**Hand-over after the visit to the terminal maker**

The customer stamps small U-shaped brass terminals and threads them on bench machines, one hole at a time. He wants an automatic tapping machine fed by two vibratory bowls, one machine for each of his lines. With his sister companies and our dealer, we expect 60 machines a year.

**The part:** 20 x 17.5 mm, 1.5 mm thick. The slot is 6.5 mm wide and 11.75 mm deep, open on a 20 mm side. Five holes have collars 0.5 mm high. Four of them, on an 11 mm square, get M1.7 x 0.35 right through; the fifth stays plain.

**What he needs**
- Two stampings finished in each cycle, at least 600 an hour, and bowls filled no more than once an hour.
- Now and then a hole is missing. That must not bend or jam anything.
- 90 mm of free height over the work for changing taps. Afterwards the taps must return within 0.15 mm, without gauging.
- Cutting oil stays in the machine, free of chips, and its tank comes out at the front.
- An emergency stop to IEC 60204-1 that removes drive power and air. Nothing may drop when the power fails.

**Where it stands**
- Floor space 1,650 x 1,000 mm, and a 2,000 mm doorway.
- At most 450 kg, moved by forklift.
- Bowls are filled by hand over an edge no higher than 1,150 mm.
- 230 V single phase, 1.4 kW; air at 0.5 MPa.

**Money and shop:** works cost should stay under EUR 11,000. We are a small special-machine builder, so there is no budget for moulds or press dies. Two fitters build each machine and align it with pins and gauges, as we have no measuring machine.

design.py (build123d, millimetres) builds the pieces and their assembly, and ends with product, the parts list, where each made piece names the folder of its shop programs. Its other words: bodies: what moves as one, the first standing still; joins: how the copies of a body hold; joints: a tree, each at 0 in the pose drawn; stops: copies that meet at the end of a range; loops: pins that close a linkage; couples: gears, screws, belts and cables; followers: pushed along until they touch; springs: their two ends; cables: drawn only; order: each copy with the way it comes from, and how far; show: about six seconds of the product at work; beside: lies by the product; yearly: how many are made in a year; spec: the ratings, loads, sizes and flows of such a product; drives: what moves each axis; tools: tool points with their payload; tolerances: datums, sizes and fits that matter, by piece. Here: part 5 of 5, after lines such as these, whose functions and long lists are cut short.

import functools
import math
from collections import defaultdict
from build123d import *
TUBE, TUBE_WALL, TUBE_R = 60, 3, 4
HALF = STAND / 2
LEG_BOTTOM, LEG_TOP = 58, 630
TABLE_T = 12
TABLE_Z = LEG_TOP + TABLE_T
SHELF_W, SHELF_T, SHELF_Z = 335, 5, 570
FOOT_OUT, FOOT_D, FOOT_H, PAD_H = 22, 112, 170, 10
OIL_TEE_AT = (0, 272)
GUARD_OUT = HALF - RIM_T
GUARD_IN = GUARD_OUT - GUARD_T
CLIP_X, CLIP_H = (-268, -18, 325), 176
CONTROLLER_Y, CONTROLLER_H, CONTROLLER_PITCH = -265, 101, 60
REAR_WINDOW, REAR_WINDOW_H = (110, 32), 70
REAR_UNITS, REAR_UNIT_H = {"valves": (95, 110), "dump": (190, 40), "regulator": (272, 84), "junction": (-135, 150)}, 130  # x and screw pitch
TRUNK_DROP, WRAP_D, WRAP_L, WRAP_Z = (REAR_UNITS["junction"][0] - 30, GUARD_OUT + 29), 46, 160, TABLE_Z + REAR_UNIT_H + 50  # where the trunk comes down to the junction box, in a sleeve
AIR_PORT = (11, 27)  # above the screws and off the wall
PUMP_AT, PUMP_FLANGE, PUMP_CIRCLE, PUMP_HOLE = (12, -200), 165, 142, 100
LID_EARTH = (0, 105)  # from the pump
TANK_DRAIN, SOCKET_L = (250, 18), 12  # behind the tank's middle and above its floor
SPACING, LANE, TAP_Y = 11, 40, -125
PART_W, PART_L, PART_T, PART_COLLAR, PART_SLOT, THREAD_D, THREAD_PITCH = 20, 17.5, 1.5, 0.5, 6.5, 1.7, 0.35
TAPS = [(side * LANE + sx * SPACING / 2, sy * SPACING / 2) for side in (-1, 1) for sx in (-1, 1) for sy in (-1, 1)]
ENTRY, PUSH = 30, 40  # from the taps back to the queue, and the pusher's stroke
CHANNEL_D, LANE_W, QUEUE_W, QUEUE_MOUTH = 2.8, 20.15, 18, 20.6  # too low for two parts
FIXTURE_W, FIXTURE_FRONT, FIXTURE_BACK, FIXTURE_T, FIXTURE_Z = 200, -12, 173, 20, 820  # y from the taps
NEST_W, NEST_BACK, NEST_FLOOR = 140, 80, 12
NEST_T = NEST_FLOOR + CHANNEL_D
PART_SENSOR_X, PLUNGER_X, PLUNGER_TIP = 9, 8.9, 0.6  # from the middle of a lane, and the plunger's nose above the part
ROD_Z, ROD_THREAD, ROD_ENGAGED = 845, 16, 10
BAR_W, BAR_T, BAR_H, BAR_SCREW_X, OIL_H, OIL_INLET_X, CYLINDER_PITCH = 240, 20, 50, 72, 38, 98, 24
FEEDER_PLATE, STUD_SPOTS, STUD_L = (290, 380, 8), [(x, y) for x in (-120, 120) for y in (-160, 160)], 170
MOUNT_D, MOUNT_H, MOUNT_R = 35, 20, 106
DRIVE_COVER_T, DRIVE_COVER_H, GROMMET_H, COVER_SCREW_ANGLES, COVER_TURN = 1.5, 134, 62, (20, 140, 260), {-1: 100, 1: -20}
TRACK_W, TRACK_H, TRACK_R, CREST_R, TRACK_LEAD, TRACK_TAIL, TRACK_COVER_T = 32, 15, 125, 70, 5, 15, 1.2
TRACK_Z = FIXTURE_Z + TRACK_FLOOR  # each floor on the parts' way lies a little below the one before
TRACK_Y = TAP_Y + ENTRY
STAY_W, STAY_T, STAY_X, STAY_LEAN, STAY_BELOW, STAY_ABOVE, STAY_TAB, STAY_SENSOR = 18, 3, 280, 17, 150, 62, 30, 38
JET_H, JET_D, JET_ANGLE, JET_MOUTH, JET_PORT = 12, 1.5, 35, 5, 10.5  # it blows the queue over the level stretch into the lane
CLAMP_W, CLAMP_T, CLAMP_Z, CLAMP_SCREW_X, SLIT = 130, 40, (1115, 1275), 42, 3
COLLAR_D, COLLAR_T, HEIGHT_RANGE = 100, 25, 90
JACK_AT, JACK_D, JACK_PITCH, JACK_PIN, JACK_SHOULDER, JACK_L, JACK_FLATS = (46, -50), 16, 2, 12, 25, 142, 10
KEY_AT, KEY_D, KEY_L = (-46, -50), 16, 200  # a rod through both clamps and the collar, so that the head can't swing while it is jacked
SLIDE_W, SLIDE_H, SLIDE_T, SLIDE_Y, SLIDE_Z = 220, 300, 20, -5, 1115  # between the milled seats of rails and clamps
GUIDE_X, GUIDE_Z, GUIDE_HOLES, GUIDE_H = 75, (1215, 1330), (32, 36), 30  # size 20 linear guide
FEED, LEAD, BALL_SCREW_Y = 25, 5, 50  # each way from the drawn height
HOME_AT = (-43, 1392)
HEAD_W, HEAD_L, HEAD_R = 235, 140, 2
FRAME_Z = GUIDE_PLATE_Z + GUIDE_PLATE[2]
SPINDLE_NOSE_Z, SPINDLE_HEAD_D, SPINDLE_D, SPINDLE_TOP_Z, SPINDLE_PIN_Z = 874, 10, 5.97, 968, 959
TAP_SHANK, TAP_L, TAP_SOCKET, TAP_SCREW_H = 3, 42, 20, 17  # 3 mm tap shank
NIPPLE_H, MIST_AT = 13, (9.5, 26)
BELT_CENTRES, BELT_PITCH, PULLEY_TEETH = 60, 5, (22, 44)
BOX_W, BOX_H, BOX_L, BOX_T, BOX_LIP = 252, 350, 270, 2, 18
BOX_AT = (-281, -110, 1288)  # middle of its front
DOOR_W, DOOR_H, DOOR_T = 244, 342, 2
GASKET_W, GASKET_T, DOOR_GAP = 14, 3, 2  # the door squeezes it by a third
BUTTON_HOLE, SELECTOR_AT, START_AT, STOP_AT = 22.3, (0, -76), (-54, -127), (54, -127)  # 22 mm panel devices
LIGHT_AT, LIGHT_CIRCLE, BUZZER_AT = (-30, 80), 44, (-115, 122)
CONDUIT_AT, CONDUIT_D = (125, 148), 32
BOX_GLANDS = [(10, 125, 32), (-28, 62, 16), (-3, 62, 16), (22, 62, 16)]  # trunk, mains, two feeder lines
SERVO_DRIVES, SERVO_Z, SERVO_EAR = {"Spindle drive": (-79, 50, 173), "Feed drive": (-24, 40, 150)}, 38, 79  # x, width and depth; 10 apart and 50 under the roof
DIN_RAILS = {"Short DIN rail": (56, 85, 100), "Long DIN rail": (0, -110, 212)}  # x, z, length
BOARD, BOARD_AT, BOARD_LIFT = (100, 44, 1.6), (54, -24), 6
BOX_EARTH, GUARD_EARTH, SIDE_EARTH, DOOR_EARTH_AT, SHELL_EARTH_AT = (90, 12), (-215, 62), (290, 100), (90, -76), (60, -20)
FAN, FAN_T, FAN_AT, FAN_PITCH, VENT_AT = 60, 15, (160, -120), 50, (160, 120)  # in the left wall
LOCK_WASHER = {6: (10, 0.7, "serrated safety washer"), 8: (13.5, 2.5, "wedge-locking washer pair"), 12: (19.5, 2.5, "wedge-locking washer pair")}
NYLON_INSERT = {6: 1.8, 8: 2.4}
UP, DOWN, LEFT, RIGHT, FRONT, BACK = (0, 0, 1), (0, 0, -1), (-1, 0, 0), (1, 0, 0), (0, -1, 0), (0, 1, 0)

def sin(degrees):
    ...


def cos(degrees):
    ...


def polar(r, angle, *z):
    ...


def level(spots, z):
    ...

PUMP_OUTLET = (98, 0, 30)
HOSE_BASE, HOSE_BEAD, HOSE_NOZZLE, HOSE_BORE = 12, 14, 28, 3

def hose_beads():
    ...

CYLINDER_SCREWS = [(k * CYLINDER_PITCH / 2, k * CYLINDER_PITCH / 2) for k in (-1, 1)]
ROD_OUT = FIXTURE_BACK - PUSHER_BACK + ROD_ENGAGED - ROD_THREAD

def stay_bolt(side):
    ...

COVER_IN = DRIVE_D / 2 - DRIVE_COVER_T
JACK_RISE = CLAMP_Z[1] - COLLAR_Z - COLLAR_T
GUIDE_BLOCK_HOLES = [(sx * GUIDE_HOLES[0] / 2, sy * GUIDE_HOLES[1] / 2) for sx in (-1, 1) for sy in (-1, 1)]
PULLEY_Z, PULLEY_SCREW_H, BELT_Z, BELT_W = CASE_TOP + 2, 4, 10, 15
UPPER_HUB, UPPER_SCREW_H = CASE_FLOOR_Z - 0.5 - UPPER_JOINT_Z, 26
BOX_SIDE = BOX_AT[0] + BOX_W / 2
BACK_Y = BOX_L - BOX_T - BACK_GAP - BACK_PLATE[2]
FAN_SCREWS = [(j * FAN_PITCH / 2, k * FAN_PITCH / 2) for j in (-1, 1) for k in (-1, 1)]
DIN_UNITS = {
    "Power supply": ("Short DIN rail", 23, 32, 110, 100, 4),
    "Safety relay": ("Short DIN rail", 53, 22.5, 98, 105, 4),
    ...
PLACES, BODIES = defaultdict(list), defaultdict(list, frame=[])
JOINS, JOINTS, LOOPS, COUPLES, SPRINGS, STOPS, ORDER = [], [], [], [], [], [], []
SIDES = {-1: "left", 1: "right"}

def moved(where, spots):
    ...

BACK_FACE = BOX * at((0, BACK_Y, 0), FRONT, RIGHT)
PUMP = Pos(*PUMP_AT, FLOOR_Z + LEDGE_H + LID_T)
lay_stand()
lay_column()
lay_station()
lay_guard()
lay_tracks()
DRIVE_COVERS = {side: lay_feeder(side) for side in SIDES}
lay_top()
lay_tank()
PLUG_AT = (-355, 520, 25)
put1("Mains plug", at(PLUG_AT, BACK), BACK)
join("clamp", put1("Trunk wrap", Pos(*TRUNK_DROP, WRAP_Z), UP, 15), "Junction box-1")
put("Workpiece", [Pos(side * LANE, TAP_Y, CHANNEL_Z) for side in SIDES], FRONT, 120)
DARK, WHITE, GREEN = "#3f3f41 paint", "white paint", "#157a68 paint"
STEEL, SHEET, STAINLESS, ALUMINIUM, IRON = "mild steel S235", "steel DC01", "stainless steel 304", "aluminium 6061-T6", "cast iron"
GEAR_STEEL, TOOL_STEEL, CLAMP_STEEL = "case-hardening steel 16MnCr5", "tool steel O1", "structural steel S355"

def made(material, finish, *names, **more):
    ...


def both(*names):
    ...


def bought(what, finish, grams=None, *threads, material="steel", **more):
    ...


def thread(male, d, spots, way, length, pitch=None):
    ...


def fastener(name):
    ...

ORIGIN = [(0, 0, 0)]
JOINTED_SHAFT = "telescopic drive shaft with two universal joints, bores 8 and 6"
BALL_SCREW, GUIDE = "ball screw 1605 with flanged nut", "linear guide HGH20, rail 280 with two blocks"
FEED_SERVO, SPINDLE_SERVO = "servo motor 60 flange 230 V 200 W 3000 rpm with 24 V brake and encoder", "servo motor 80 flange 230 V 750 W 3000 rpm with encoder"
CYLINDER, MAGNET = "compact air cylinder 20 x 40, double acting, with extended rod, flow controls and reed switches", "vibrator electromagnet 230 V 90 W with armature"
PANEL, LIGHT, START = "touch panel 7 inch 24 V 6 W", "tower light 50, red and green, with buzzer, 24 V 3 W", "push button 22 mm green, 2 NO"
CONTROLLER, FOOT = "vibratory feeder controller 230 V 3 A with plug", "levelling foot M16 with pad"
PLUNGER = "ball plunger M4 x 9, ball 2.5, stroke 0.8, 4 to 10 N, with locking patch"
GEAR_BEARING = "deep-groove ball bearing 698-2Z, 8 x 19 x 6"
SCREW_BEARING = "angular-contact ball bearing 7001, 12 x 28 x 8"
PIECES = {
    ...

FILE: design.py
    **made(SHEET, WHITE, "Tank trough", "Tank end", "Tank lid", "Chip basket", "Drive cover"),
    **made(STEEL, WHITE, "Front guard", "Rear guard", *both("guard"), "Tank ledge", "Basket grip"),
    **made("aluminium 5052-H32", "aluminium", "Name plate"),
    **made(STEEL, "zinc steel", "Fixture plate", *both("track post"), "Spring block", "Leaf clamp", "Column collar"),
    **made("steel C45", "blackened steel", "Stripper"),
    **made(TOOL_STEEL, "steel", "Nest", "Pusher blade"),
    **made(ALUMINIUM, "aluminium", "Pusher block", "Cylinder bar", "Jet block"),
    **made("aluminium 5052-H32", "aluminium", *both("track")),
    **made(ALUMINIUM, "aluminium", "Top plate", "Bowl clamp", "Nut bracket", "Motor stool", "Carriage", "Head cheek"),
    **made(ALUMINIUM, "aluminium", "Gear case", "Case floor", "Motor spacer", "Motor plate", "Pillar", "Spindle frame"),
    **made(STAINLESS, "stainless steel", "Chute", "Chute leg", "Drip bar", "Pusher cover", "Screw cover", *both("track cover", "stay", "sorting track"), "Sorting ledge", "Ledge lip", "Outlet rail", "Head cover", "Box shell", "Box side", "Box roof", "Box floor", "Box door"),
    **made(STAINLESS, GREEN, *both("bowl wall", "spiral"), "Bowl cone", "Bowl boss", "Rim shelf", "Rim fence", "Shelf guide", "Track arm", "Spiral ramp", "Height wiper", "Exit wiper"),
    **made(STAINLESS, WHITE, "Pan dish", *both("pan wall"), inside=GREEN),
    **made(IRON, "black paint", "Feeder base"),
    **made(IRON, DARK, "Column foot"),
    **made(CLAMP_STEEL, DARK, "Lower clamp"),
    **made(CLAMP_STEEL, DARK, "Upper clamp", threads=thread(False, JACK_D, [(*JACK_AT, 0)], UP, CLAMP_T)),
    **made("steel C45", "blackened steel", "Jack screw", threads=thread(True, JACK_D, [(0, 0, JACK_RISE + 4)], UP, JACK_L - 4)),
    **made("hardened shaft steel", "chrome", "Column"),
    **made("spring steel", "blackened steel", "Leaf spring"),
    **made("spring steel", "steel", "Float spring"),
    **made(GEAR_STEEL, "steel", "Pinion", "Idler", "Input shaft", "Tap spindle"),
    **made("phosphor bronze", "bronze", "Spindle bush"),
    **made("phenolic laminate", "#7a3520 plastic", "Guide plate"),
    **made("galvanised steel DX51D", "zinc steel", "Back plate"),
    **made("FR4", "green plastic", "Interface board"),
    **{name: fastener(name) for name in PLACES if " M" in name and name.split()[0] in ("Cap", "Button", "Set", "Nut")},
    **{f"Lock nut M{d}": {"bought": f"ISO7040 M{d}", "finish": "zinc steel"} for d in NYLON_INSERT},
    "Clinch nut": {"bought": "CLINCH M4", "finish": "stainless steel", "material": "hardened stainless steel"},  # the precipitation-hardened type, for stainless sheet
    "Stud": {"bought": f"ROD M12x{STUD_L}", "finish": "blackened steel"},
    "Washer": {"bought": "ISO7089 M10"},
    "Slot washer": {"bought": "ISO7089 M6"},
    **{f"Lock washer M{d}": bought(f"{kind} M{d}", "zinc steel") for d, (_, _, kind) in LOCK_WASHER.items()},
    "Dowel": {"bought": "ISO2338 8x24"},
    "Spring pin": bought("slotted spring pin ISO 8752 2 x 10", "steel"),
    "Jack clip": {"bought": "DIN6799 9"},
    "Gear bearing inner": bought(GEAR_BEARING, "steel", 3),
    "Gear bearing outer": bought(GEAR_BEARING, "steel", 4),
    "Screw bearing inner": bought(SCREW_BEARING, "steel", 8),
    "Screw bearing outer": bought(SCREW_BEARING, "steel", 15),
    "Bearing locknut": bought("precision locknut M12x1", "blackened steel", None, thread(False, 12, ORIGIN, UP, 8, 1)),
    "Levelling foot": bought(FOOT, "chrome", 800, thread(True, 16, [(0, 0, 41)], UP, FOOT_H - 41)),
    "Foot pad": bought(FOOT, "#e8862a rubber", material="rubber NBR"),
    "Cable clip": bought("screw-on cable saddle M4", "white plastic", None, thread(False, 4, ORIGIN, UP, 10), material="PA6"),
    "Window grommet": bought("oval edge grommet 110 x 32", "black rubber", material="rubber NBR"),
    "Grommet": bought("cable grommet 12", "white rubber", material="rubber NBR"),
    "Valve island": bought("manifold with two 5/2 solenoid valves 24 V 3 W", "aluminium", 480, material="aluminium"),
    "Filter regulator": bought("air filter regulator G1/4 with gauge, set to 0.5 MPa", "dark grey plastic", 260, material="aluminium"),
    "Dump valve": bought("3/2 soft-start and dump solenoid valve G1/4, 24 V 3 W, exhausts when dead", "aluminium", 190, material="aluminium"),
    "Junction box": bought("terminal box IP65 130 x 80 with glands", "light grey plastic", 320, material="PC"),
    "Feeder controller": bought(CONTROLLER, "#d6b03c paint", 380, thread(False, 4, [(0, 0, k * CONTROLLER_PITCH / 2) for k in (-1, 1)], RIGHT, 8), material="aluminium"),
    "Controller plug": bought(CONTROLLER, "light grey plastic", 20, material="PA6"),
    "Chest handle": bought("weld-on chest handle 90", WHITE, material=STEEL),
    "Filter bag": bought("box-shaped filter bag 290 x 296 x 55, needle felt, 50 micron", "white felt", 90, material="felt"),
    "Drain socket": bought("weld-on socket M16x1.5", WHITE, None, thread(False, 16, ORIGIN, UP, SOCKET_L, 1.5), material=STEEL),
    "Drain plug": bought("screw plug DIN 908 M16x1.5 with sealing ring", "zinc steel", None, thread(True, 16, ORIGIN, DOWN, 10, 1.5)),
    "Jet valve": bought("elbow flow control valve M5 for 4 mm tube", "nickel", None, thread(True, 5, ORIGIN, DOWN, 4), material="brass"),
    "Oil pump": bought("immersion coolant pump 230 V 90 W with thermal cut-out, outlet G3/8", "#3f7686 paint", 4600, thread(False, 16.7, [(86, 0, PUMP_OUTLET[2])], LEFT, 14, 1.337), material="cast iron"),
    "Oil valve": bought("brass elbow G3/8 with stop valve and 8 mm push-in fitting", "brass", 170, thread(True, 16.7, [(76, 0, PUMP_OUTLET[2])], RIGHT, 10, 1.337), material="brass"),
    "Oil tee": bought("bulkhead tee M16 for 8 mm tube", "nickel", 60, thread(True, 16, ORIGIN, DOWN, TABLE_T), material="brass"),
    "Oil fitting": bought("push-in fitting M10x1 for 8 mm tube", "nickel", None, thread(True, 10, ORIGIN, DOWN, 6, 1), material="brass"),
    "Oil hose": bought("segmented coolant hose 1/4 inch with nozzle, M10x1", "white plastic", 25, thread(True, 10, ORIGIN, LEFT, 8, 1), material="acetal (POM)"),
    "Pusher cylinder": bought(CYLINDER, "aluminium", 170, thread(False, 5, level(CYLINDER_SCREWS, 0), UP, 12), material="aluminium"),
    "Pusher rod": bought(CYLINDER, "chrome", 40, thread(True, 6, [(0, 0, -ROD_OUT)], DOWN, ROD_THREAD)),
    "Jam nut": {"bought": "ISO4035 M6"},
    "Bonded seal": bought("bonded sealing washer M8, 14 x 8.7 x 1", "zinc steel"),
    "Plunger ball": bought(PLUNGER, "steel"),
    "Ball plunger": bought(PLUNGER, "blackened steel", None, thread(True, 4, [(0, 0, PLUNGER_TIP + 0.7)], UP, 8.3)),
    "Part sensor": bought("inductive sensor M5x0.5 24 V, range 2.5, for all metals", "stainless steel", None, thread(True, 5, ORIGIN, UP, 18, 0.5)),
    "Queue sensor": bought("photoelectric sensor 24 V", "black plastic", 15, thread(False, 4, ORIGIN, BACK, 9), material="PC"),
    "Home sensor": bought("inductive sensor M8x1 24 V, range 2, for all metals", "nickel", None, thread(True, 8, [(0, 0, -26)], UP, 54, 1)),
    "Part sensor nut": bought("lock nut M5x0.5", "stainless steel", None, thread(False, 5, ORIGIN, UP, 2.5, 0.5)),
    "Home sensor nut": bought("lock nut M8x1", "nickel", None, thread(False, 8, ORIGIN, UP, 4, 1)),
    "Workpiece": bought("customer's U-shaped stamping 20 x 17.5", "brass", material="brass", prop=True),
    "Rubber mount": bought("rubber mount 35 x 20 with studs M8 x 20 and M8 x 12", "black rubber", 55, thread(True, 8, ORIGIN, DOWN, 20), thread(True, 8, [(0, 0, MOUNT_H)], UP, 12)),
    "Feeder coil": bought(MAGNET, "dark grey paint", 2100),
    "Armature": bought(MAGNET, "steel", 380),
    "Lifting eye": bought("eye bolt DIN 580 M8", "zinc steel", None, thread(True, 8, ORIGIN, DOWN, 13)),
    "Key rod": bought(f"linear shaft {KEY_D} h6 x {KEY_L}, hardened and ground", "steel"),
    "Guide rail": bought(GUIDE, "steel", 620),
    "Guide block": bought(GUIDE, "steel", 300, thread(False, 5, level(GUIDE_BLOCK_HOLES, GUIDE_H), DOWN, 6)),
    "Ball nut": bought(BALL_SCREW, "steel", 190),
    "Ball screw": bought(BALL_SCREW, "steel", 230, thread(True, 12, [(0, 0, 16)], UP, 10, 1)),
    "Coupling": bought("clamp disc coupling 30 x 34, bores 10 and 14", "aluminium", material="aluminium"),
    "Feed motor": bought(FEED_SERVO, "black paint", 1200, material="aluminium"),
    "Feed rotor": bought(FEED_SERVO, "steel"),
    "Spindle motor": bought(SPINDLE_SERVO, "black paint", 2400, material="aluminium"),
    "Spindle rotor": bought(SPINDLE_SERVO, "steel"),
    "Mist valve": bought("oil-mist needle valve M6 with cup", "white plastic", None, thread(True, 6, ORIGIN, DOWN, 5), material="acetal (POM)"),
    "Grease nipple": bought("grease nipple M6", "zinc steel", None, thread(True, 6, ORIGIN, DOWN, 6)),
    "Motor pulley": bought("toothed pulley 5M, 22 teeth, bore 19", "aluminium", None, thread(False, 4, [(0, -9.5, PULLEY_SCREW_H)], FRONT, 6), material="aluminium"),
    "Input pulley": bought("toothed pulley 5M, 44 teeth, bore 8", "aluminium", None, thread(False, 4, [(0, -4, PULLEY_SCREW_H)], FRONT, 6), material="aluminium"),
    "Toothed belt": bought("toothed belt 290-5M-15", "black rubber", material="rubber CR"),
    "Upper yoke": bought(JOINTED_SHAFT, "blackened steel", None, thread(False, 4, [(4, 0, UPPER_SCREW_H)], RIGHT, 6)),
    "Shaft sleeve": bought(JOINTED_SHAFT, "blackened steel"),
    **{name: bought(JOINTED_SHAFT, "steel") for name in ("Upper cross", "Slip shaft", "Lower cross", "Lower yoke")},
    "Tap": bought("machine tap M1.7 x 0.35, cobalt high-speed steel, shank 3", "steel"),
    "Thrust washer": bought("hardened thrust washer 10 x 6.1 x 1", "steel"),
    "Plate spacer": bought("spacer 10 x 5.3 x 6", "nickel", material="brass"),
    "Board spacer": bought("spacer 6 x 3.2 x 6", "white plastic", material="PA6"),
    "Spindle drive": bought("servo drive 230 V 750 W with safe torque off", "dark grey plastic", 1300, material="PC"),
    "Feed drive": bought("servo drive 230 V 200 W with brake output and safe torque off", "dark grey plastic", 900, material="PC"),
    **{name: bought(f"DIN rail 35 x 7.5, {length} long", "zinc steel") for name, (_, _, length) in DIN_RAILS.items()},
    "Power supply": bought("power supply 230 V to 24 V 75 W, with DIN-rail clip", "aluminium", 500, material="PC"),
    "Safety relay": bought("emergency-stop safety relay 24 V, two channels, monitored reset, with DIN-rail clip", "yellow plastic", 180, material="PA6"),
    "Contactor": bought("contactor 18 A, coil 24 V, mirror contact, with DIN-rail clip", "dark grey plastic", 330, material="PA6"),
    "Breaker": bought("circuit breaker C16, two poles, with DIN-rail clip", "white plastic", 210, material="PA6"),
    "Fuse block": bought("four fuse terminals 5 x 20, 230 V: T2 A, T4 A, T1 A and T2 A, with DIN-rail clip", "grey plastic", 80, material="PA6"),
    "PLC": bought("slim PLC 24 V, 16 inputs, 12 outputs, two pulse axes, with DIN-rail clip", "light grey plastic", 260, material="PC"),
    "Relay block": bought("two slim relays, coil 24 V, contact 230 V 6 A, with DIN-rail clip", "blue plastic", 70, material="PA6"),
    "Terminal strip": bought("terminal blocks 2.5 mm2 with earth terminals, with DIN-rail clip", "grey plastic", 90, material="PA6"),
    "Touch panel": bought(PANEL, "#2b2b2d plastic", 520, material="ABS"),
    "Touch screen": bought(PANEL, "#a9adb0 plastic", 60, material="glass"),
    "Panel clip": bought("panel mounting clamp", "zinc steel"),
    "Selector": bought("selector switch 22 mm, two positions", "black plastic", 45, thread(True, 22, ORIGIN, DOWN, 14, 1), material="PA6"),
    "Start button": bought(START, "chrome", 45, thread(True, 22, ORIGIN, DOWN, 14, 1)),
    "Start cap": bought(START, "#58b896 plastic", material="PC"),
    "Stop button": bought("emergency-stop mushroom switch 22 mm, latching, 2 NC", "#cf4048 plastic", 60, thread(True, 22, ORIGIN, DOWN, 14, 1), material="PA6"),
    **{name: bought(f"lock nut M{d}x{pitch}", "black plastic", None, thread(False, d, ORIGIN, UP, 5, pitch), material="PA6")
       for name, d, pitch in (("Button nut", 22, 1), ("Gland nut", 16, 1.5), ("Large gland nut", 32, 1.5))},
    "Cable gland": bought("cable gland M16x1.5", "black plastic", None, thread(True, 16, ORIGIN, DOWN, 8, 1.5), material="PA6"),
    "Trunk wrap": bought("rubber bend-protection sleeve for 22 mm conduit, with clamp band", "black rubber", 120, material="rubber"),
    "Trunk connector": bought("keyed 24-pole socket M32x1.5 with elbow plug connector", "black plastic", None, thread(True, 32, ORIGIN, DOWN, 8, 1.5), material="PA6"),
    "Motor conduit": bought("corrugated conduit 34.5 with gland M32x1.5", "black plastic", None, thread(True, CONDUIT_D, ORIGIN, DOWN, 9, 1.5), material="PA6"),
    "Tower light": bought(LIGHT, "white plastic", 190, material="ABS"),
    "Green lens": bought(LIGHT, "#45c98c plastic", 35, material="PC"),
    "Red lens": bought(LIGHT, "#f2606e plastic", 40, material="PC"),
    "Earth stud": bought("weld-on earth stud M4, stainless, with ring lug, toothed lock washer and nut", "stainless steel", material=STAINLESS),
    "Earth screw": bought("earth stud M4 with ring lug and toothed lock washer", "brass", None, thread(True, 4, ORIGIN, DOWN, 5), material="brass"),
    "Fan": bought("fan 60 x 15, 24 V 2 W, with finger guard and M4 inserts", "black plastic", 50, thread(False, 4, level(FAN_SCREWS, 0), UP, FAN_T), material="PBT-GF30"),
    "Air filter": bought("filter grille 70 x 70 with G3 mat, for a 60 fan", "light grey plastic", material="ABS"),
    "Door gasket": bought("self-adhesive door gasket, closed-cell EPDM foam 14 x 3", "black rubber", material="foam"),
    "Mains plug": bought("industrial mains plug 230 V 16 A, 2P+E", "blue plastic", 130, material="PA6"),
}

def cable(d, finish, *corners, body="frame", ends_on=None, after=None):
    """A cable along straight runs between corners, each rounded as widely as its runs allow; from corner `after` on it lies on `ends_on`."""
    points = [Vector(*corner) for corner in corners]
    runs = [b - a for a, b in zip(points, points[1:])]
    ways = [run.normalized() for run in runs]
    needs = [0, *[math.tan(math.radians(a.get_angle(b)) / 2) for a, b in zip(ways, ways[1:])], 0]
    room = [0.98 * run.length / (needs[k] + needs[k + 1] or 1) for k, run in enumerate(runs)]
    on = lambda k: ends_on if ends_on and k >= after else body
    through = [(on(0), points[0], ways[0])]
    for k in range(1, len(runs)):
        back = needs[k] * min(room[k - 1], room[k], 18 * d)
        through += [(on(k), points[k] - ways[k - 1] * back, ways[k - 1]), (on(k), points[k] + ways[k] * back, ways[k])]
    through.append((on(len(runs)), points[-1], ways[-1]))
    kept = [spot for spot, following in zip(through[1:], through[2:]) if (spot[1] - following[1]).length > d and (spot[1] - points[0]).length > d]
    return {"d": d, "finish": finish, "through": [[name, [round(v, 1) for v in spot], [round(v, 3) for v in way]] for name, spot, way in (through[0], *kept, through[-1])]}


def in_box(*spots):
    """From the back plate's middle: x across, y up, z toward the door."""
    return [tuple(spot) for spot in moved(BACK_FACE, spots)]


def terminal(name, pole, row):
    rail, x, w, h, depth, poles = DIN_UNITS[name]
    return x + (pole + 0.5 - poles / 2) * w / poles, DIN_RAILS[rail][1] + row * (h / 2 - 7), depth - 12


def wire(finish, a, b, lift=116, d=3):
    """Cores from one terminal forward, across and back to another."""
    return cable(d, finish, *in_box(a, (*a[:2], lift), (*b[:2], lift), b), body="height")


def to_door(finish, a, b, depth=42 - DOOR_T):
    """In front of the drives, with a loop along the left wall so that the door can be set aside; it ends `depth` behind the door."""
    lift, turn = 192, (a[1] + b[1]) / 2
    loop = [(-92, turn + k * math.copysign(22, a[1] - b[1]), lift) for k in (1, -1)]
    return cable(3, finish, *in_box(a, (*a[:2], lift), *loop, (*b, lift), (*b, BACK_Y + DOOR_GAP - depth)), body="height")


def from_floor(finish, gland, b, height):
    """A core from a gland or the connector in the box's floor to a terminal."""
    x, depth = BOX_GLANDS[gland][0], BACK_Y - BOX_GLANDS[gland][1]
    return cable(2.5, finish, *in_box((x, 8 - BOX_H / 2, depth), (x, height, depth), (b[0], height, 58), (*b[:2], 58), b), body="height")


def fan_lead(finish, a, off):
    hub = (BOX_T + FAN_T - BOX_W / 2, FAN_AT[1] + off, BACK_Y - FAN_AT[0])
    return cable(2, finish, *in_box(a, (*a[:2], hub[2]), (-80, *hub[1:]), hub), body="height")


def light_lead(finish, a, off):
    x, depth = LIGHT_AT[0] + off, BACK_Y - LIGHT_AT[1]
    return cable(3, finish, *in_box(a, (*a[:2], 205), (x, 110, 205), (x, 150, depth), (x, BOX_H / 2 + 70, depth)), body="height")


def to_drive(finish, a, name, socket, d=3):
    """Forward, across, and back to a socket in the drive's front."""
    x, _, depth = SERVO_DRIVES[name]
    return wire(finish, a, (x + socket[0], SERVO_Z + socket[1], depth), 184, d)


def to_motor(d, finish, name, y, lane, *onward, **more):
    """From a drive's top, through the conduit in its own lane, and on."""
    x, top, (dy, dz) = BOX_AT[0] + SERVO_DRIVES[name][0], BOX_AT[2] + SERVO_Z + SERVO_EAR - 8, lane
    bore = (BOX_AT[1] + CONDUIT_AT[0] + dy, BOX_AT[2] + CONDUIT_AT[1] + dz)
    return cable(d, finish, (x, y, top), (x, y, top + 22), (x + 60, y, top + 22), (BOX_SIDE - 40, *bore), (onward[0], *bore), *onward[1:], body="height", **more)


def from_junction(d, finish, gland, slot, *onward, inside=290):
    """Down from a gland of the junction box, in through the rear window, and on."""
    x, y = REAR_UNITS["junction"][0] + 48 - 16 * (gland // 2), GUARD_OUT + (18, 40)[gland % 2]
    z = TABLE_Z + REAR_WINDOW_H - 7
    return cable(d, finish, (x, y, JUNCTION_GLANDS), (x, y, z - 5), (slot, y, z), (slot, inside, z), *onward)


def air_tube(side, port, slot):
    x, z = REAR_UNITS["valves"][0] + 20 * side, TABLE_Z + REAR_UNIT_H + 12 * port
    y, low, top = TAP_Y + FIXTURE_BACK + 34 - 24 * port, TABLE_Z + REAR_WINDOW_H + 4, ROD_Z + 29
    return cable(6, AIR, (x, GUARD_OUT + 69, z), (x, 442 + 5 * port, z), (slot, 442 + 5 * port, low), (slot, 300, low), (side * (126 + 8 * port), 215, 745),
                 (side * (126 + 8 * port), y + 40, 800), (side * (126 + 8 * port), y, top), (side * (LANE + 5), y, top))


def jet_tube(side, slot):
    """From the manifold's end, in through the rear window, to the valve on a jet block."""
    x, y, port, low = side * (NEST_W / 2 + JET_PORT), GUARD_OUT + 20, UNIT_Z + 14 * side, TABLE_Z + REAR_WINDOW_H + 3
    z = TRACK_Z + CHANNEL_D + TRACK_COVER_T + JET_H + 9
    valve = Vector(x, TRACK_Y, z) + Vector(side * 16, 0, 0)
    return cable(4, AIR, (VALVE_X - 42, y, port), (0, y, port), (slot, y + 16, low), (slot, 305, low), (side * 200, 225, 745), (side * 200, 0, 830), (side * 150, TRACK_Y + 10, z + 25), valve + Vector(side * 20, 0, 0), valve)


def coil_lead(side, *between):
    start, cover = (side * (GUARD_OUT + 37), CONTROLLER_Y), DRIVE_COVERS[side]
    return cable(5, BLACK, (*start, CONTROLLER_GLANDS), (*start, SHELF_Z + 14), *between, *map(tuple, moved(cover, [(-COVER_IN - 42, 0, GROMMET_H), (-29 - 6 * (side < 0), 0, GROMMET_H)])))


def queue_lead(side):
    x, z = side * (STAY_X - STAY_SENSOR * sin(STAY_LEAN)), TRACK_Z + stay_bolt(side).Y + STAY_SENSOR * cos(STAY_LEAN) + 12
    gland = (side * (GUARD_OUT + 13), CONTROLLER_Y)
    return cable(3, SIGNAL, (x, TRACK_Y, z), (x, TRACK_Y, z + 30), (x, TRACK_Y - 40, z + 30), (side * 325, -175, 885), (side * 360, -215, 880), (side * 360, -215, 620), (*gland, 605), (*gland, CONTROLLER_GLANDS))


def feeder_line(gland, pole, *onward):
    x, y, _ = BOX_GLANDS[gland]
    end, depth = terminal("Terminal strip", pole, -1), BACK_Y - y
    inside = in_box(end, (*end[:2], depth), (x, end[1], depth), (x, -BOX_H / 2 - 70, depth))
    return cable(6, BLACK, *inside, *onward, body="height", ends_on="frame", after=4)


BLACK, AIR, OIL, LIVE, SIGNAL, EARTH = "black rubber", "blue plastic", "clear", "brown plastic", "red plastic", "#9ab52a plastic"
JUNCTION_GLANDS, CONTROLLER_GLANDS, PLUG_TOP = TABLE_Z + REAR_UNIT_H - 52, TABLE_Z + CONTROLLER_H - 61, TABLE_Z + CONTROLLER_H + 84
CLIP_Y, CLIP_Z = 7.5 - GUARD_IN, TABLE_Z + CLIP_H - 13
MAINS_IN, MAINS_GLAND = terminal("Breaker", 0, 1), (BOX_GLANDS[1][0], BACK_Y - BOX_GLANDS[1][1])
TRUNK = (BOX_AT[0] + BOX_GLANDS[0][0], BOX_AT[1] + BOX_GLANDS[0][1])
BOARD_TOP = BOARD_LIFT + BOARD[2]
POWER_SOCKET, CONTROL_SOCKET, STO_SOCKET = (-10, -30), (8, -38), (8, 20)
VALVE_X, DUMP_X, UNIT_Z = REAR_UNITS["valves"][0], REAR_UNITS["dump"][0], TABLE_Z + REAR_UNIT_H
SHELL_STUD = (BOX_W / 2 - BOX_T - 10, SHELL_EARTH_AT[1], BACK_Y - SHELL_EARTH_AT[0])

# Rails: 230 V 16 A from the plug to the breaker, and through the contactor 5.1 A to the spindle drive, all in 1.5 mm2. Each thinner branch has its fuse:
#   T2 A for the 24 V 3.2 A supply (0.4 A) and, behind the contactor, T4 A for the feed drive (1.6 A), T1 A for the pump (0.6 A) and T2 A for both
#   feeder controllers (0.9 A). The PLC switches pump and feeders by a relay each.
# Earth: the mains cable's core goes to the terminal strip; from there a wire each to the back plate, the box and its door, and by the trunk to the stand
#   and the rear, left and right guards. Motors, coils and pump have theirs in their cables, and the pump passes it on to the tank's lid.
# 24 V feeds the PLC, touch panel, safety relay, fan, feed brake (0.3 A, from the feed drive's output) and, through the interface board's fuse, valves and sensors.
#   The PLC works the tower light.
# Spindle and feed motors, their encoders, the brake and the home switch: through the corrugated conduit to their drives.
# Part sensors, reed switches, valves and pump: by the junction box and the trunk to the PLC and the terminal strip.
#   Each queue sensor stops its own feeder controller once its beam has been covered for 2 s, and starts it again when it is free.
# The stop button opens the safety relay. That takes the torque off both drives, drops the contactor, and cuts the valves' 24 V, so that the dump valve
#   exhausts pushers and jets. The green button resets it only while the contactor's mirror contact is shut; its second contact tells the PLC,
#   which starts nothing until the selector is on and the button is pressed again.
CABLES = [
    cable(8, BLACK, *in_box(MAINS_IN, (*MAINS_IN[:2], MAINS_GLAND[1]), (MAINS_GLAND[0], MAINS_IN[1], MAINS_GLAND[1]), (MAINS_GLAND[0], -BOX_H / 2 - 70, MAINS_GLAND[1])),
          (-296, -20, 900), (-300, 250, 885), (-330, 400, 900), (PLUG_AT[0], 420, PLUG_AT[2]), PLUG_AT, body="height", ends_on="frame", after=4),
    wire(LIVE, terminal("Breaker", 1, -1), terminal("Contactor", 0, -1), 120),
    wire(LIVE, terminal("Breaker", 0, -1), terminal("Fuse block", 0, -1), 88),
    wire(LIVE, terminal("Fuse block", 0, 1), terminal("Power supply", 0, -1), 180),
    wire(LIVE, terminal("Contactor", 3, -1), terminal("Fuse block", 2, -1), 100),
    to_drive(LIVE, terminal("Contactor", 1, -1), "Spindle drive", POWER_SOCKET),
    to_drive(LIVE, terminal("Fuse block", 1, 1), "Feed drive", POWER_SOCKET),
    *[wire(LIVE, terminal("Fuse block", 2 + k, 1), terminal("Relay block", k, 1), 86 + 5 * k, 2.5) for k in (0, 1)],
    *[wire(LIVE, terminal("Relay block", k, -1), terminal("Terminal strip", pole, -1), 86 + 5 * k, 2.5) for k, pole in enumerate((7, 2))],
    wire(SIGNAL, terminal("PLC", 9, -1), terminal("Relay block", 0, -1), 82, 2),
    *[to_drive(SIGNAL, terminal("PLC", pole, 1), name, CONTROL_SOCKET) for pole, name in enumerate(SERVO_DRIVES)],
    *[to_drive(SIGNAL, terminal("Safety relay", 0, 1), name, STO_SOCKET, 2.5) for name in SERVO_DRIVES],
    wire(SIGNAL, terminal("Power supply", 3, -1), terminal("PLC", 11, 1), 108),
    wire(SIGNAL, terminal("Power supply", 2, 1), terminal("Safety relay", 1, 1), 112, 2.5),
    wire(SIGNAL, terminal("Safety relay", 2, 1), terminal("Contactor", 1, 1), 110, 2.5),  # coil
    wire(SIGNAL, terminal("Safety relay", 3, 1), terminal("Contactor", 3, 1), 116, 2.5),  # mirror contact
    wire(SIGNAL, terminal("Safety relay", 0, -1), (BOARD_AT[0] - 36, BOARD_AT[1], BOARD_TOP), 108, 2.5),
    wire(SIGNAL, terminal("Safety relay", 0, -1), terminal("PLC", 10, 1), 114, 2.5),
    wire(SIGNAL, terminal("PLC", 8, 1), (BOARD_AT[0] - 7.5, BOARD_AT[1] - 15, BOARD_TOP), 80, 2.5),
    wire(SIGNAL, terminal("Terminal strip", 0, 1), (BOARD_AT[0] + 5, BOARD_AT[1] + 15, BOARD_TOP), 88, 2.5),
    from_floor(EARTH, 1, terminal("Terminal strip", 5, -1), -160),
    *[from_floor(finish, 0, terminal("Terminal strip", pole, -1), -160) for finish, pole in ((SIGNAL, 0), (EARTH, 6), (LIVE, 7))],
    wire(EARTH, terminal("Terminal strip", 5, 1), (*BOX_EARTH, 10), 55, 2.5),
    cable(2.5, EARTH, *in_box(terminal("Terminal strip", 6, 1), (*terminal("Terminal strip", 6, 1)[:2], SHELL_STUD[2]), (terminal("Terminal strip", 6, 1)[0], *SHELL_STUD[1:]), SHELL_STUD), body="height"),
    to_door(EARTH, terminal("Terminal strip", 4, 1), DOOR_EARTH_AT, 10),
    fan_lead(SIGNAL, terminal("PLC", 0, -1), 3),
    fan_lead(BLACK, terminal("PLC", 1, -1), -3),
    *[to_door(SIGNAL, terminal(unit, pole + k, -1), (x - 4 + 8 * k, y)) for unit, pole, (x, y) in (("Safety relay", 1, STOP_AT), ("PLC", 3, START_AT), ("PLC", 6, SELECTOR_AT)) for k in (0, 1)],
    to_door(SIGNAL, terminal("Safety relay", 3, -1), (START_AT[0], START_AT[1] + 5)),  # reset
    to_door(SIGNAL, terminal("PLC", 6, 1), (40, 0), 30 - DOOR_T),
    light_lead(SIGNAL, terminal("PLC", 4, 1), -2),
    light_lead(BLACK, terminal("PLC", 3, 1), 2),
    to_motor(6, "orange rubber", "Spindle drive", 2, (-7, -4), -66, (-66, -130, 1430), (-66, TAP_Y, 1307), (BELT_CENTRES - 53, TAP_Y, 1307), ends_on="feed", after=6),
    to_motor(5, BLACK, "Spindle drive", 12, (0, -9), -52, (-52, -110, 1427), (-45, TAP_Y, 1339), (BELT_CENTRES - 53, TAP_Y, 1339), ends_on="feed", after=6),
    to_motor(6, "orange rubber", "Feed drive", 22, (7, -2), -80, (-66, BALL_SCREW_Y, 1444), (-43, BALL_SCREW_Y, 1444)),
    to_motor(5, BLACK, "Feed drive", 32, (4, 7), -78, (-62, BALL_SCREW_Y, 1476), (-43, BALL_SCREW_Y, 1476)),
    to_motor(3, BLACK, "Feed drive", 13, (-5, 7), -72, (-72, 60, 1425), (HOME_AT[0], 60, HOME_AT[1]), (HOME_AT[0], SLIDE_Y + 30, HOME_AT[1])),
    cable(22, BLACK, (TRUNK[0] + 30, TRUNK[1], 1072), (-190, 28, 1040), (-112, 80, 1075), (-150, 250, 1085), (*TRUNK_DROP, 1070), (*TRUNK_DROP, WRAP_Z + WRAP_L),
          (*TRUNK_DROP, TABLE_Z + REAR_UNIT_H + 62), body="height", ends_on="frame", after=3),
    feeder_line(2, 1, (-312, -45, 895), (-335, -130, 882), (-GUARD_OUT - 29, CONTROLLER_Y, 890), (-GUARD_OUT - 29, CONTROLLER_Y, PLUG_TOP)),
    feeder_line(3, 3, (-285, -55, 850), (-280, -200, 818), (-312, CLIP_Y, CLIP_Z), (240, CLIP_Y, CLIP_Z), (CLIP_X[2] - 13, CLIP_Y, CLIP_Z - 45), (CLIP_X[2] - 13, CLIP_Y, CLIP_Z + 35),
                (320, -290, 890), (GUARD_OUT + 29, CONTROLLER_Y, 885), (GUARD_OUT + 29, CONTROLLER_Y, PLUG_TOP)),
    coil_lead(-1, (-400, -160, SHELF_Z + 14), (-470, -110, 700)),
    coil_lead(1, (366, -150, SHELF_Z + 14), (364, -110, 740), (356, 60, 790), (354, 125, 810)),
    *[queue_lead(side) for side in SIDES],
    *[from_junction(3, BLACK, gland, slot, (side * 112, 180, 720), (side * 150, 20, 800), (side * 100, -30, 880), (side * (LANE - PART_SENSOR_X), TRACK_Y, 880), (side * (LANE - PART_SENSOR_X), TRACK_Y, FIXTURE_Z + NEST_T + 22))
      for side, gland, slot in ((-1, 0, -40), (1, 2, -10))],
    *[from_junction(3, BLACK, gland, slot, (side * 85, 200, 730), (side * (LANE + 16), 160, ROD_Z), (side * (LANE + 16), TAP_Y + FIXTURE_BACK + 70, ROD_Z)) for side, gland, slot in ((-1, 1, -32), (1, 3, 0))],
    cable(5, BLACK, (REAR_UNITS["junction"][0] + 16, GUARD_OUT + 40, JUNCTION_GLANDS), (REAR_UNITS["junction"][0] + 16, GUARD_OUT + 40, 675), (-45, 400, 690), (-15, 389, 817), (VALVE_X - 31, 389, 817)),
    cable(4, BLACK, (REAR_UNITS["junction"][0] + 16, GUARD_OUT + 40, JUNCTION_GLANDS), (REAR_UNITS["junction"][0] + 16, GUARD_OUT + 40, 668), (-40, 396, 684), (-20, GUARD_OUT + 23, 855),
          (DUMP_X, GUARD_OUT + 23, 855), (DUMP_X, GUARD_OUT + 23, UNIT_Z + 52)),
    cable(6, BLACK, (REAR_UNITS["junction"][0], GUARD_OUT + 40, JUNCTION_GLANDS), (REAR_UNITS["junction"][0], GUARD_OUT + 40, 520), (170, 250, 500), (165, -60, 450), (150, -200, 420), (105, -262, 345),
          (PUMP_AT[0] + 62 * cos(72), PUMP_AT[1] - 62 * sin(72), 344), (PUMP_AT[0] + 62 * cos(72), PUMP_AT[1] - 62 * sin(72), PUMP.position.Z + 36)),
    cable(3, EARTH, (REAR_UNITS["junction"][0] - 16, GUARD_OUT + 18, JUNCTION_GLANDS), (REAR_UNITS["junction"][0] - 16, GUARD_OUT + 18, 680), (GUARD_EARTH[0], 395, TABLE_Z + GUARD_EARTH[1]), (GUARD_EARTH[0], GUARD_OUT + 10, TABLE_Z + GUARD_EARTH[1])),
    cable(3, EARTH, (REAR_UNITS["junction"][0] - 16, GUARD_OUT + 18, JUNCTION_GLANDS), (REAR_UNITS["junction"][0] - 16, GUARD_OUT + 18, 640), (GUARD_EARTH[0], 395, LEG_TOP - TUBE / 2), (GUARD_EARTH[0], HALF + 10, LEG_TOP - TUBE / 2)),
    *[from_junction(3, EARTH, gland, slot, (side * 280, SIDE_EARTH[0], TABLE_Z + SIDE_EARTH[1]), (side * (GUARD_IN - 10), SIDE_EARTH[0], TABLE_Z + SIDE_EARTH[1]), inside=318) for side, gland, slot in ((-1, 4, -24), (1, 6, 34))],
    cable(2.5, EARTH, *moved(PUMP, [polar(62, -72, 36), polar(62, -72, 16), polar(62, -130, 16), polar(62, 180, 16), polar(62, 130, 16), (*LID_EARTH, 30), (*LID_EARTH, 10)])),
    # Air, 0.5 MPa: regulator, dump valve, manifold; from there the cylinders, the jets, and the mist valve on the head
    cable(8, AIR, *[(x, GUARD_OUT + AIR_PORT[1], UNIT_Z + AIR_PORT[0]) for x in (REAR_UNITS["regulator"][0] - 34, DUMP_X + 26)]),
    cable(8, AIR, *[(x, GUARD_OUT + 15, z) for x, z in ((DUMP_X, UNIT_Z - 32), (DUMP_X, 695), (VALVE_X, 695), (VALVE_X, UNIT_Z - 39))]),
    *[jet_tube(side, slot) for side, slot in ((-1, -46), (1, 46))],
    *[air_tube(side, port, slot) for side, port, slot in ((-1, 1, -18), (-1, -1, -6), (1, -1, 14), (1, 1, 26))],
    cable(4, "white plastic", (HEAD_W / 2 + 14, TAP_Y + MIST_AT[0], FRAME_Z + MIST_AT[1] - 24), (HEAD_W / 2 + 14, TAP_Y + MIST_AT[0], 915), (215, -60, 900), (215, 60, 760), (40, 290, 712), (40, GUARD_OUT + 15, 712),
          (15, GUARD_OUT + 15, UNIT_Z), (VALVE_X - 42, GUARD_OUT + 15, UNIT_Z), body="feed", ends_on="frame", after=2),
    # Oil: pump, tee, cylinder bar, hoses
    cable(8, OIL, (PUMP_AT[0] + PUMP_OUTLET[0], PUMP_AT[1], PUMP.position.Z + PUMP_OUTLET[2] + 86), (PUMP_AT[0] + PUMP_OUTLET[0], PUMP_AT[1], 535), (30, 20, 540), (*OIL_TEE_AT, 540), (*OIL_TEE_AT, TABLE_Z - 30)),
    *[cable(8, OIL, (side * 24, OIL_TEE_AT[1], TABLE_Z + 28), (side * 170, OIL_TEE_AT[1], TABLE_Z + 28), (side * 160, 215, 800), (side * OIL_INLET_X, 160, FIXTURE_Z + OIL_H), (side * OIL_INLET_X, TAP_Y + FIXTURE_BACK + 16, FIXTURE_Z + OIL_H)) for side in SIDES],
]

TOUCH, TAP_TURNS = 17.6, 11  # the feed to just above the work, and the turns from there; a tap that breaks is found by gauging threads
product = {
    "name": "Twin-bowl automatic tapping machine",
    "yearly": 60,
    "pieces": PIECES,
    "bodies": dict(BODIES),
    "joins": JOINS,
    "joints": JOINTS,
    "loops": LOOPS,
    "couples": COUPLES,
    "springs": SPRINGS,
    "stops": [
        *STOPS,
        {"joint": "height", "at": 0, "between": ["Upper clamp-1", "Jack screw-1"]},
        {"joint": "height", "at": HEIGHT_RANGE, "between": ["Lower clamp-1", "Column collar-1"]},
    ],
    "followers": [{"joint": f"tap spindle {k}.slide", "between": [f"Lower yoke-{k}", f"Spindle bush-{k}"], "toward": -1} for k in range(1, len(TAPS) + 1)],
    "drives": [
        {"joint": "feed", "by": ["Feed motor-1", "Feed rotor-1"], "rated": 720, "peak": 2100, "speed": 250, "brake": True},
        {"joint": "spindle", "by": ["Spindle motor-1", "Spindle rotor-1"], "rated": 4.5, "peak": 13.5, "speed": 9000},
        *[{"joint": f"{name} pusher", "by": [f"Pusher cylinder-{k}", f"Pusher rod-{k}"], "rated": 155, "peak": 157, "speed": 200} for k, name in enumerate(SIDES.values(), 1)],
        *[{"joint": f"{name} bowl", "by": [f"Feeder coil-{k}", f"Armature-{k}"], "rated": 10, "peak": 14, "speed": 60} for k, name in enumerate(SIDES.values(), 1)],
    ],
    "tools": [{"on": "Guide plate-1", "at": [0, TAP_Y, SPINDLE_NOSE_Z + TAP_SOCKET - TAP_L], "payload_kg": 4}],
    "cables": CABLES,
    "order": ORDER,
    "show": [
        {"move": {"feed": FEED, "left pusher": PUSH, "right pusher": PUSH, "left bowl": 0.2, "right bowl": -0.2}, "seconds": 0.9},
        {"move": {"left pusher": 0, "right pusher": 0, "left bowl": -0.2, "right bowl": 0.2}, "seconds": 0.7},
        {"move": {"feed": -TOUCH, "left bowl": 0.2, "right bowl": -0.2}, "seconds": 0.8},
        {"move": {"feed": -TOUCH - TAP_TURNS * THREAD_PITCH, "spindle": 360 * TAP_TURNS, "left bowl": -0.2, "right bowl": 0.2}, "seconds": 1.6, "steady": True},
        {"move": {"feed": -TOUCH, "spindle": 0, "left bowl": 0.2, "right bowl": -0.2}, "seconds": 1.4, "steady": True},
        {"move": {"feed": 0, "left bowl": 0, "right bowl": 0}, "seconds": 0.6},
    ],
    "beside": ["Mains plug-1"],
    "tolerances": {"together": [["Column foot", "Table"], ["Nest", "Fixture plate"]]},
    "spec": {
        "grams": 375000,
        "volts": 230,
        "watts": 1400,
        "flows": [{"of": "oil", "bar": 0.4, "bore": 2, "in": list((inlet * Pos(0, 0, 14)).position), "out": list((hose * list(hose_beads())[-1] * Pos(0, 0, HOSE_NOZZLE - 2)).position)}
                  for inlet, hose in zip(PLACES["Oil fitting"], PLACES["Oil hose"])],
    },
}
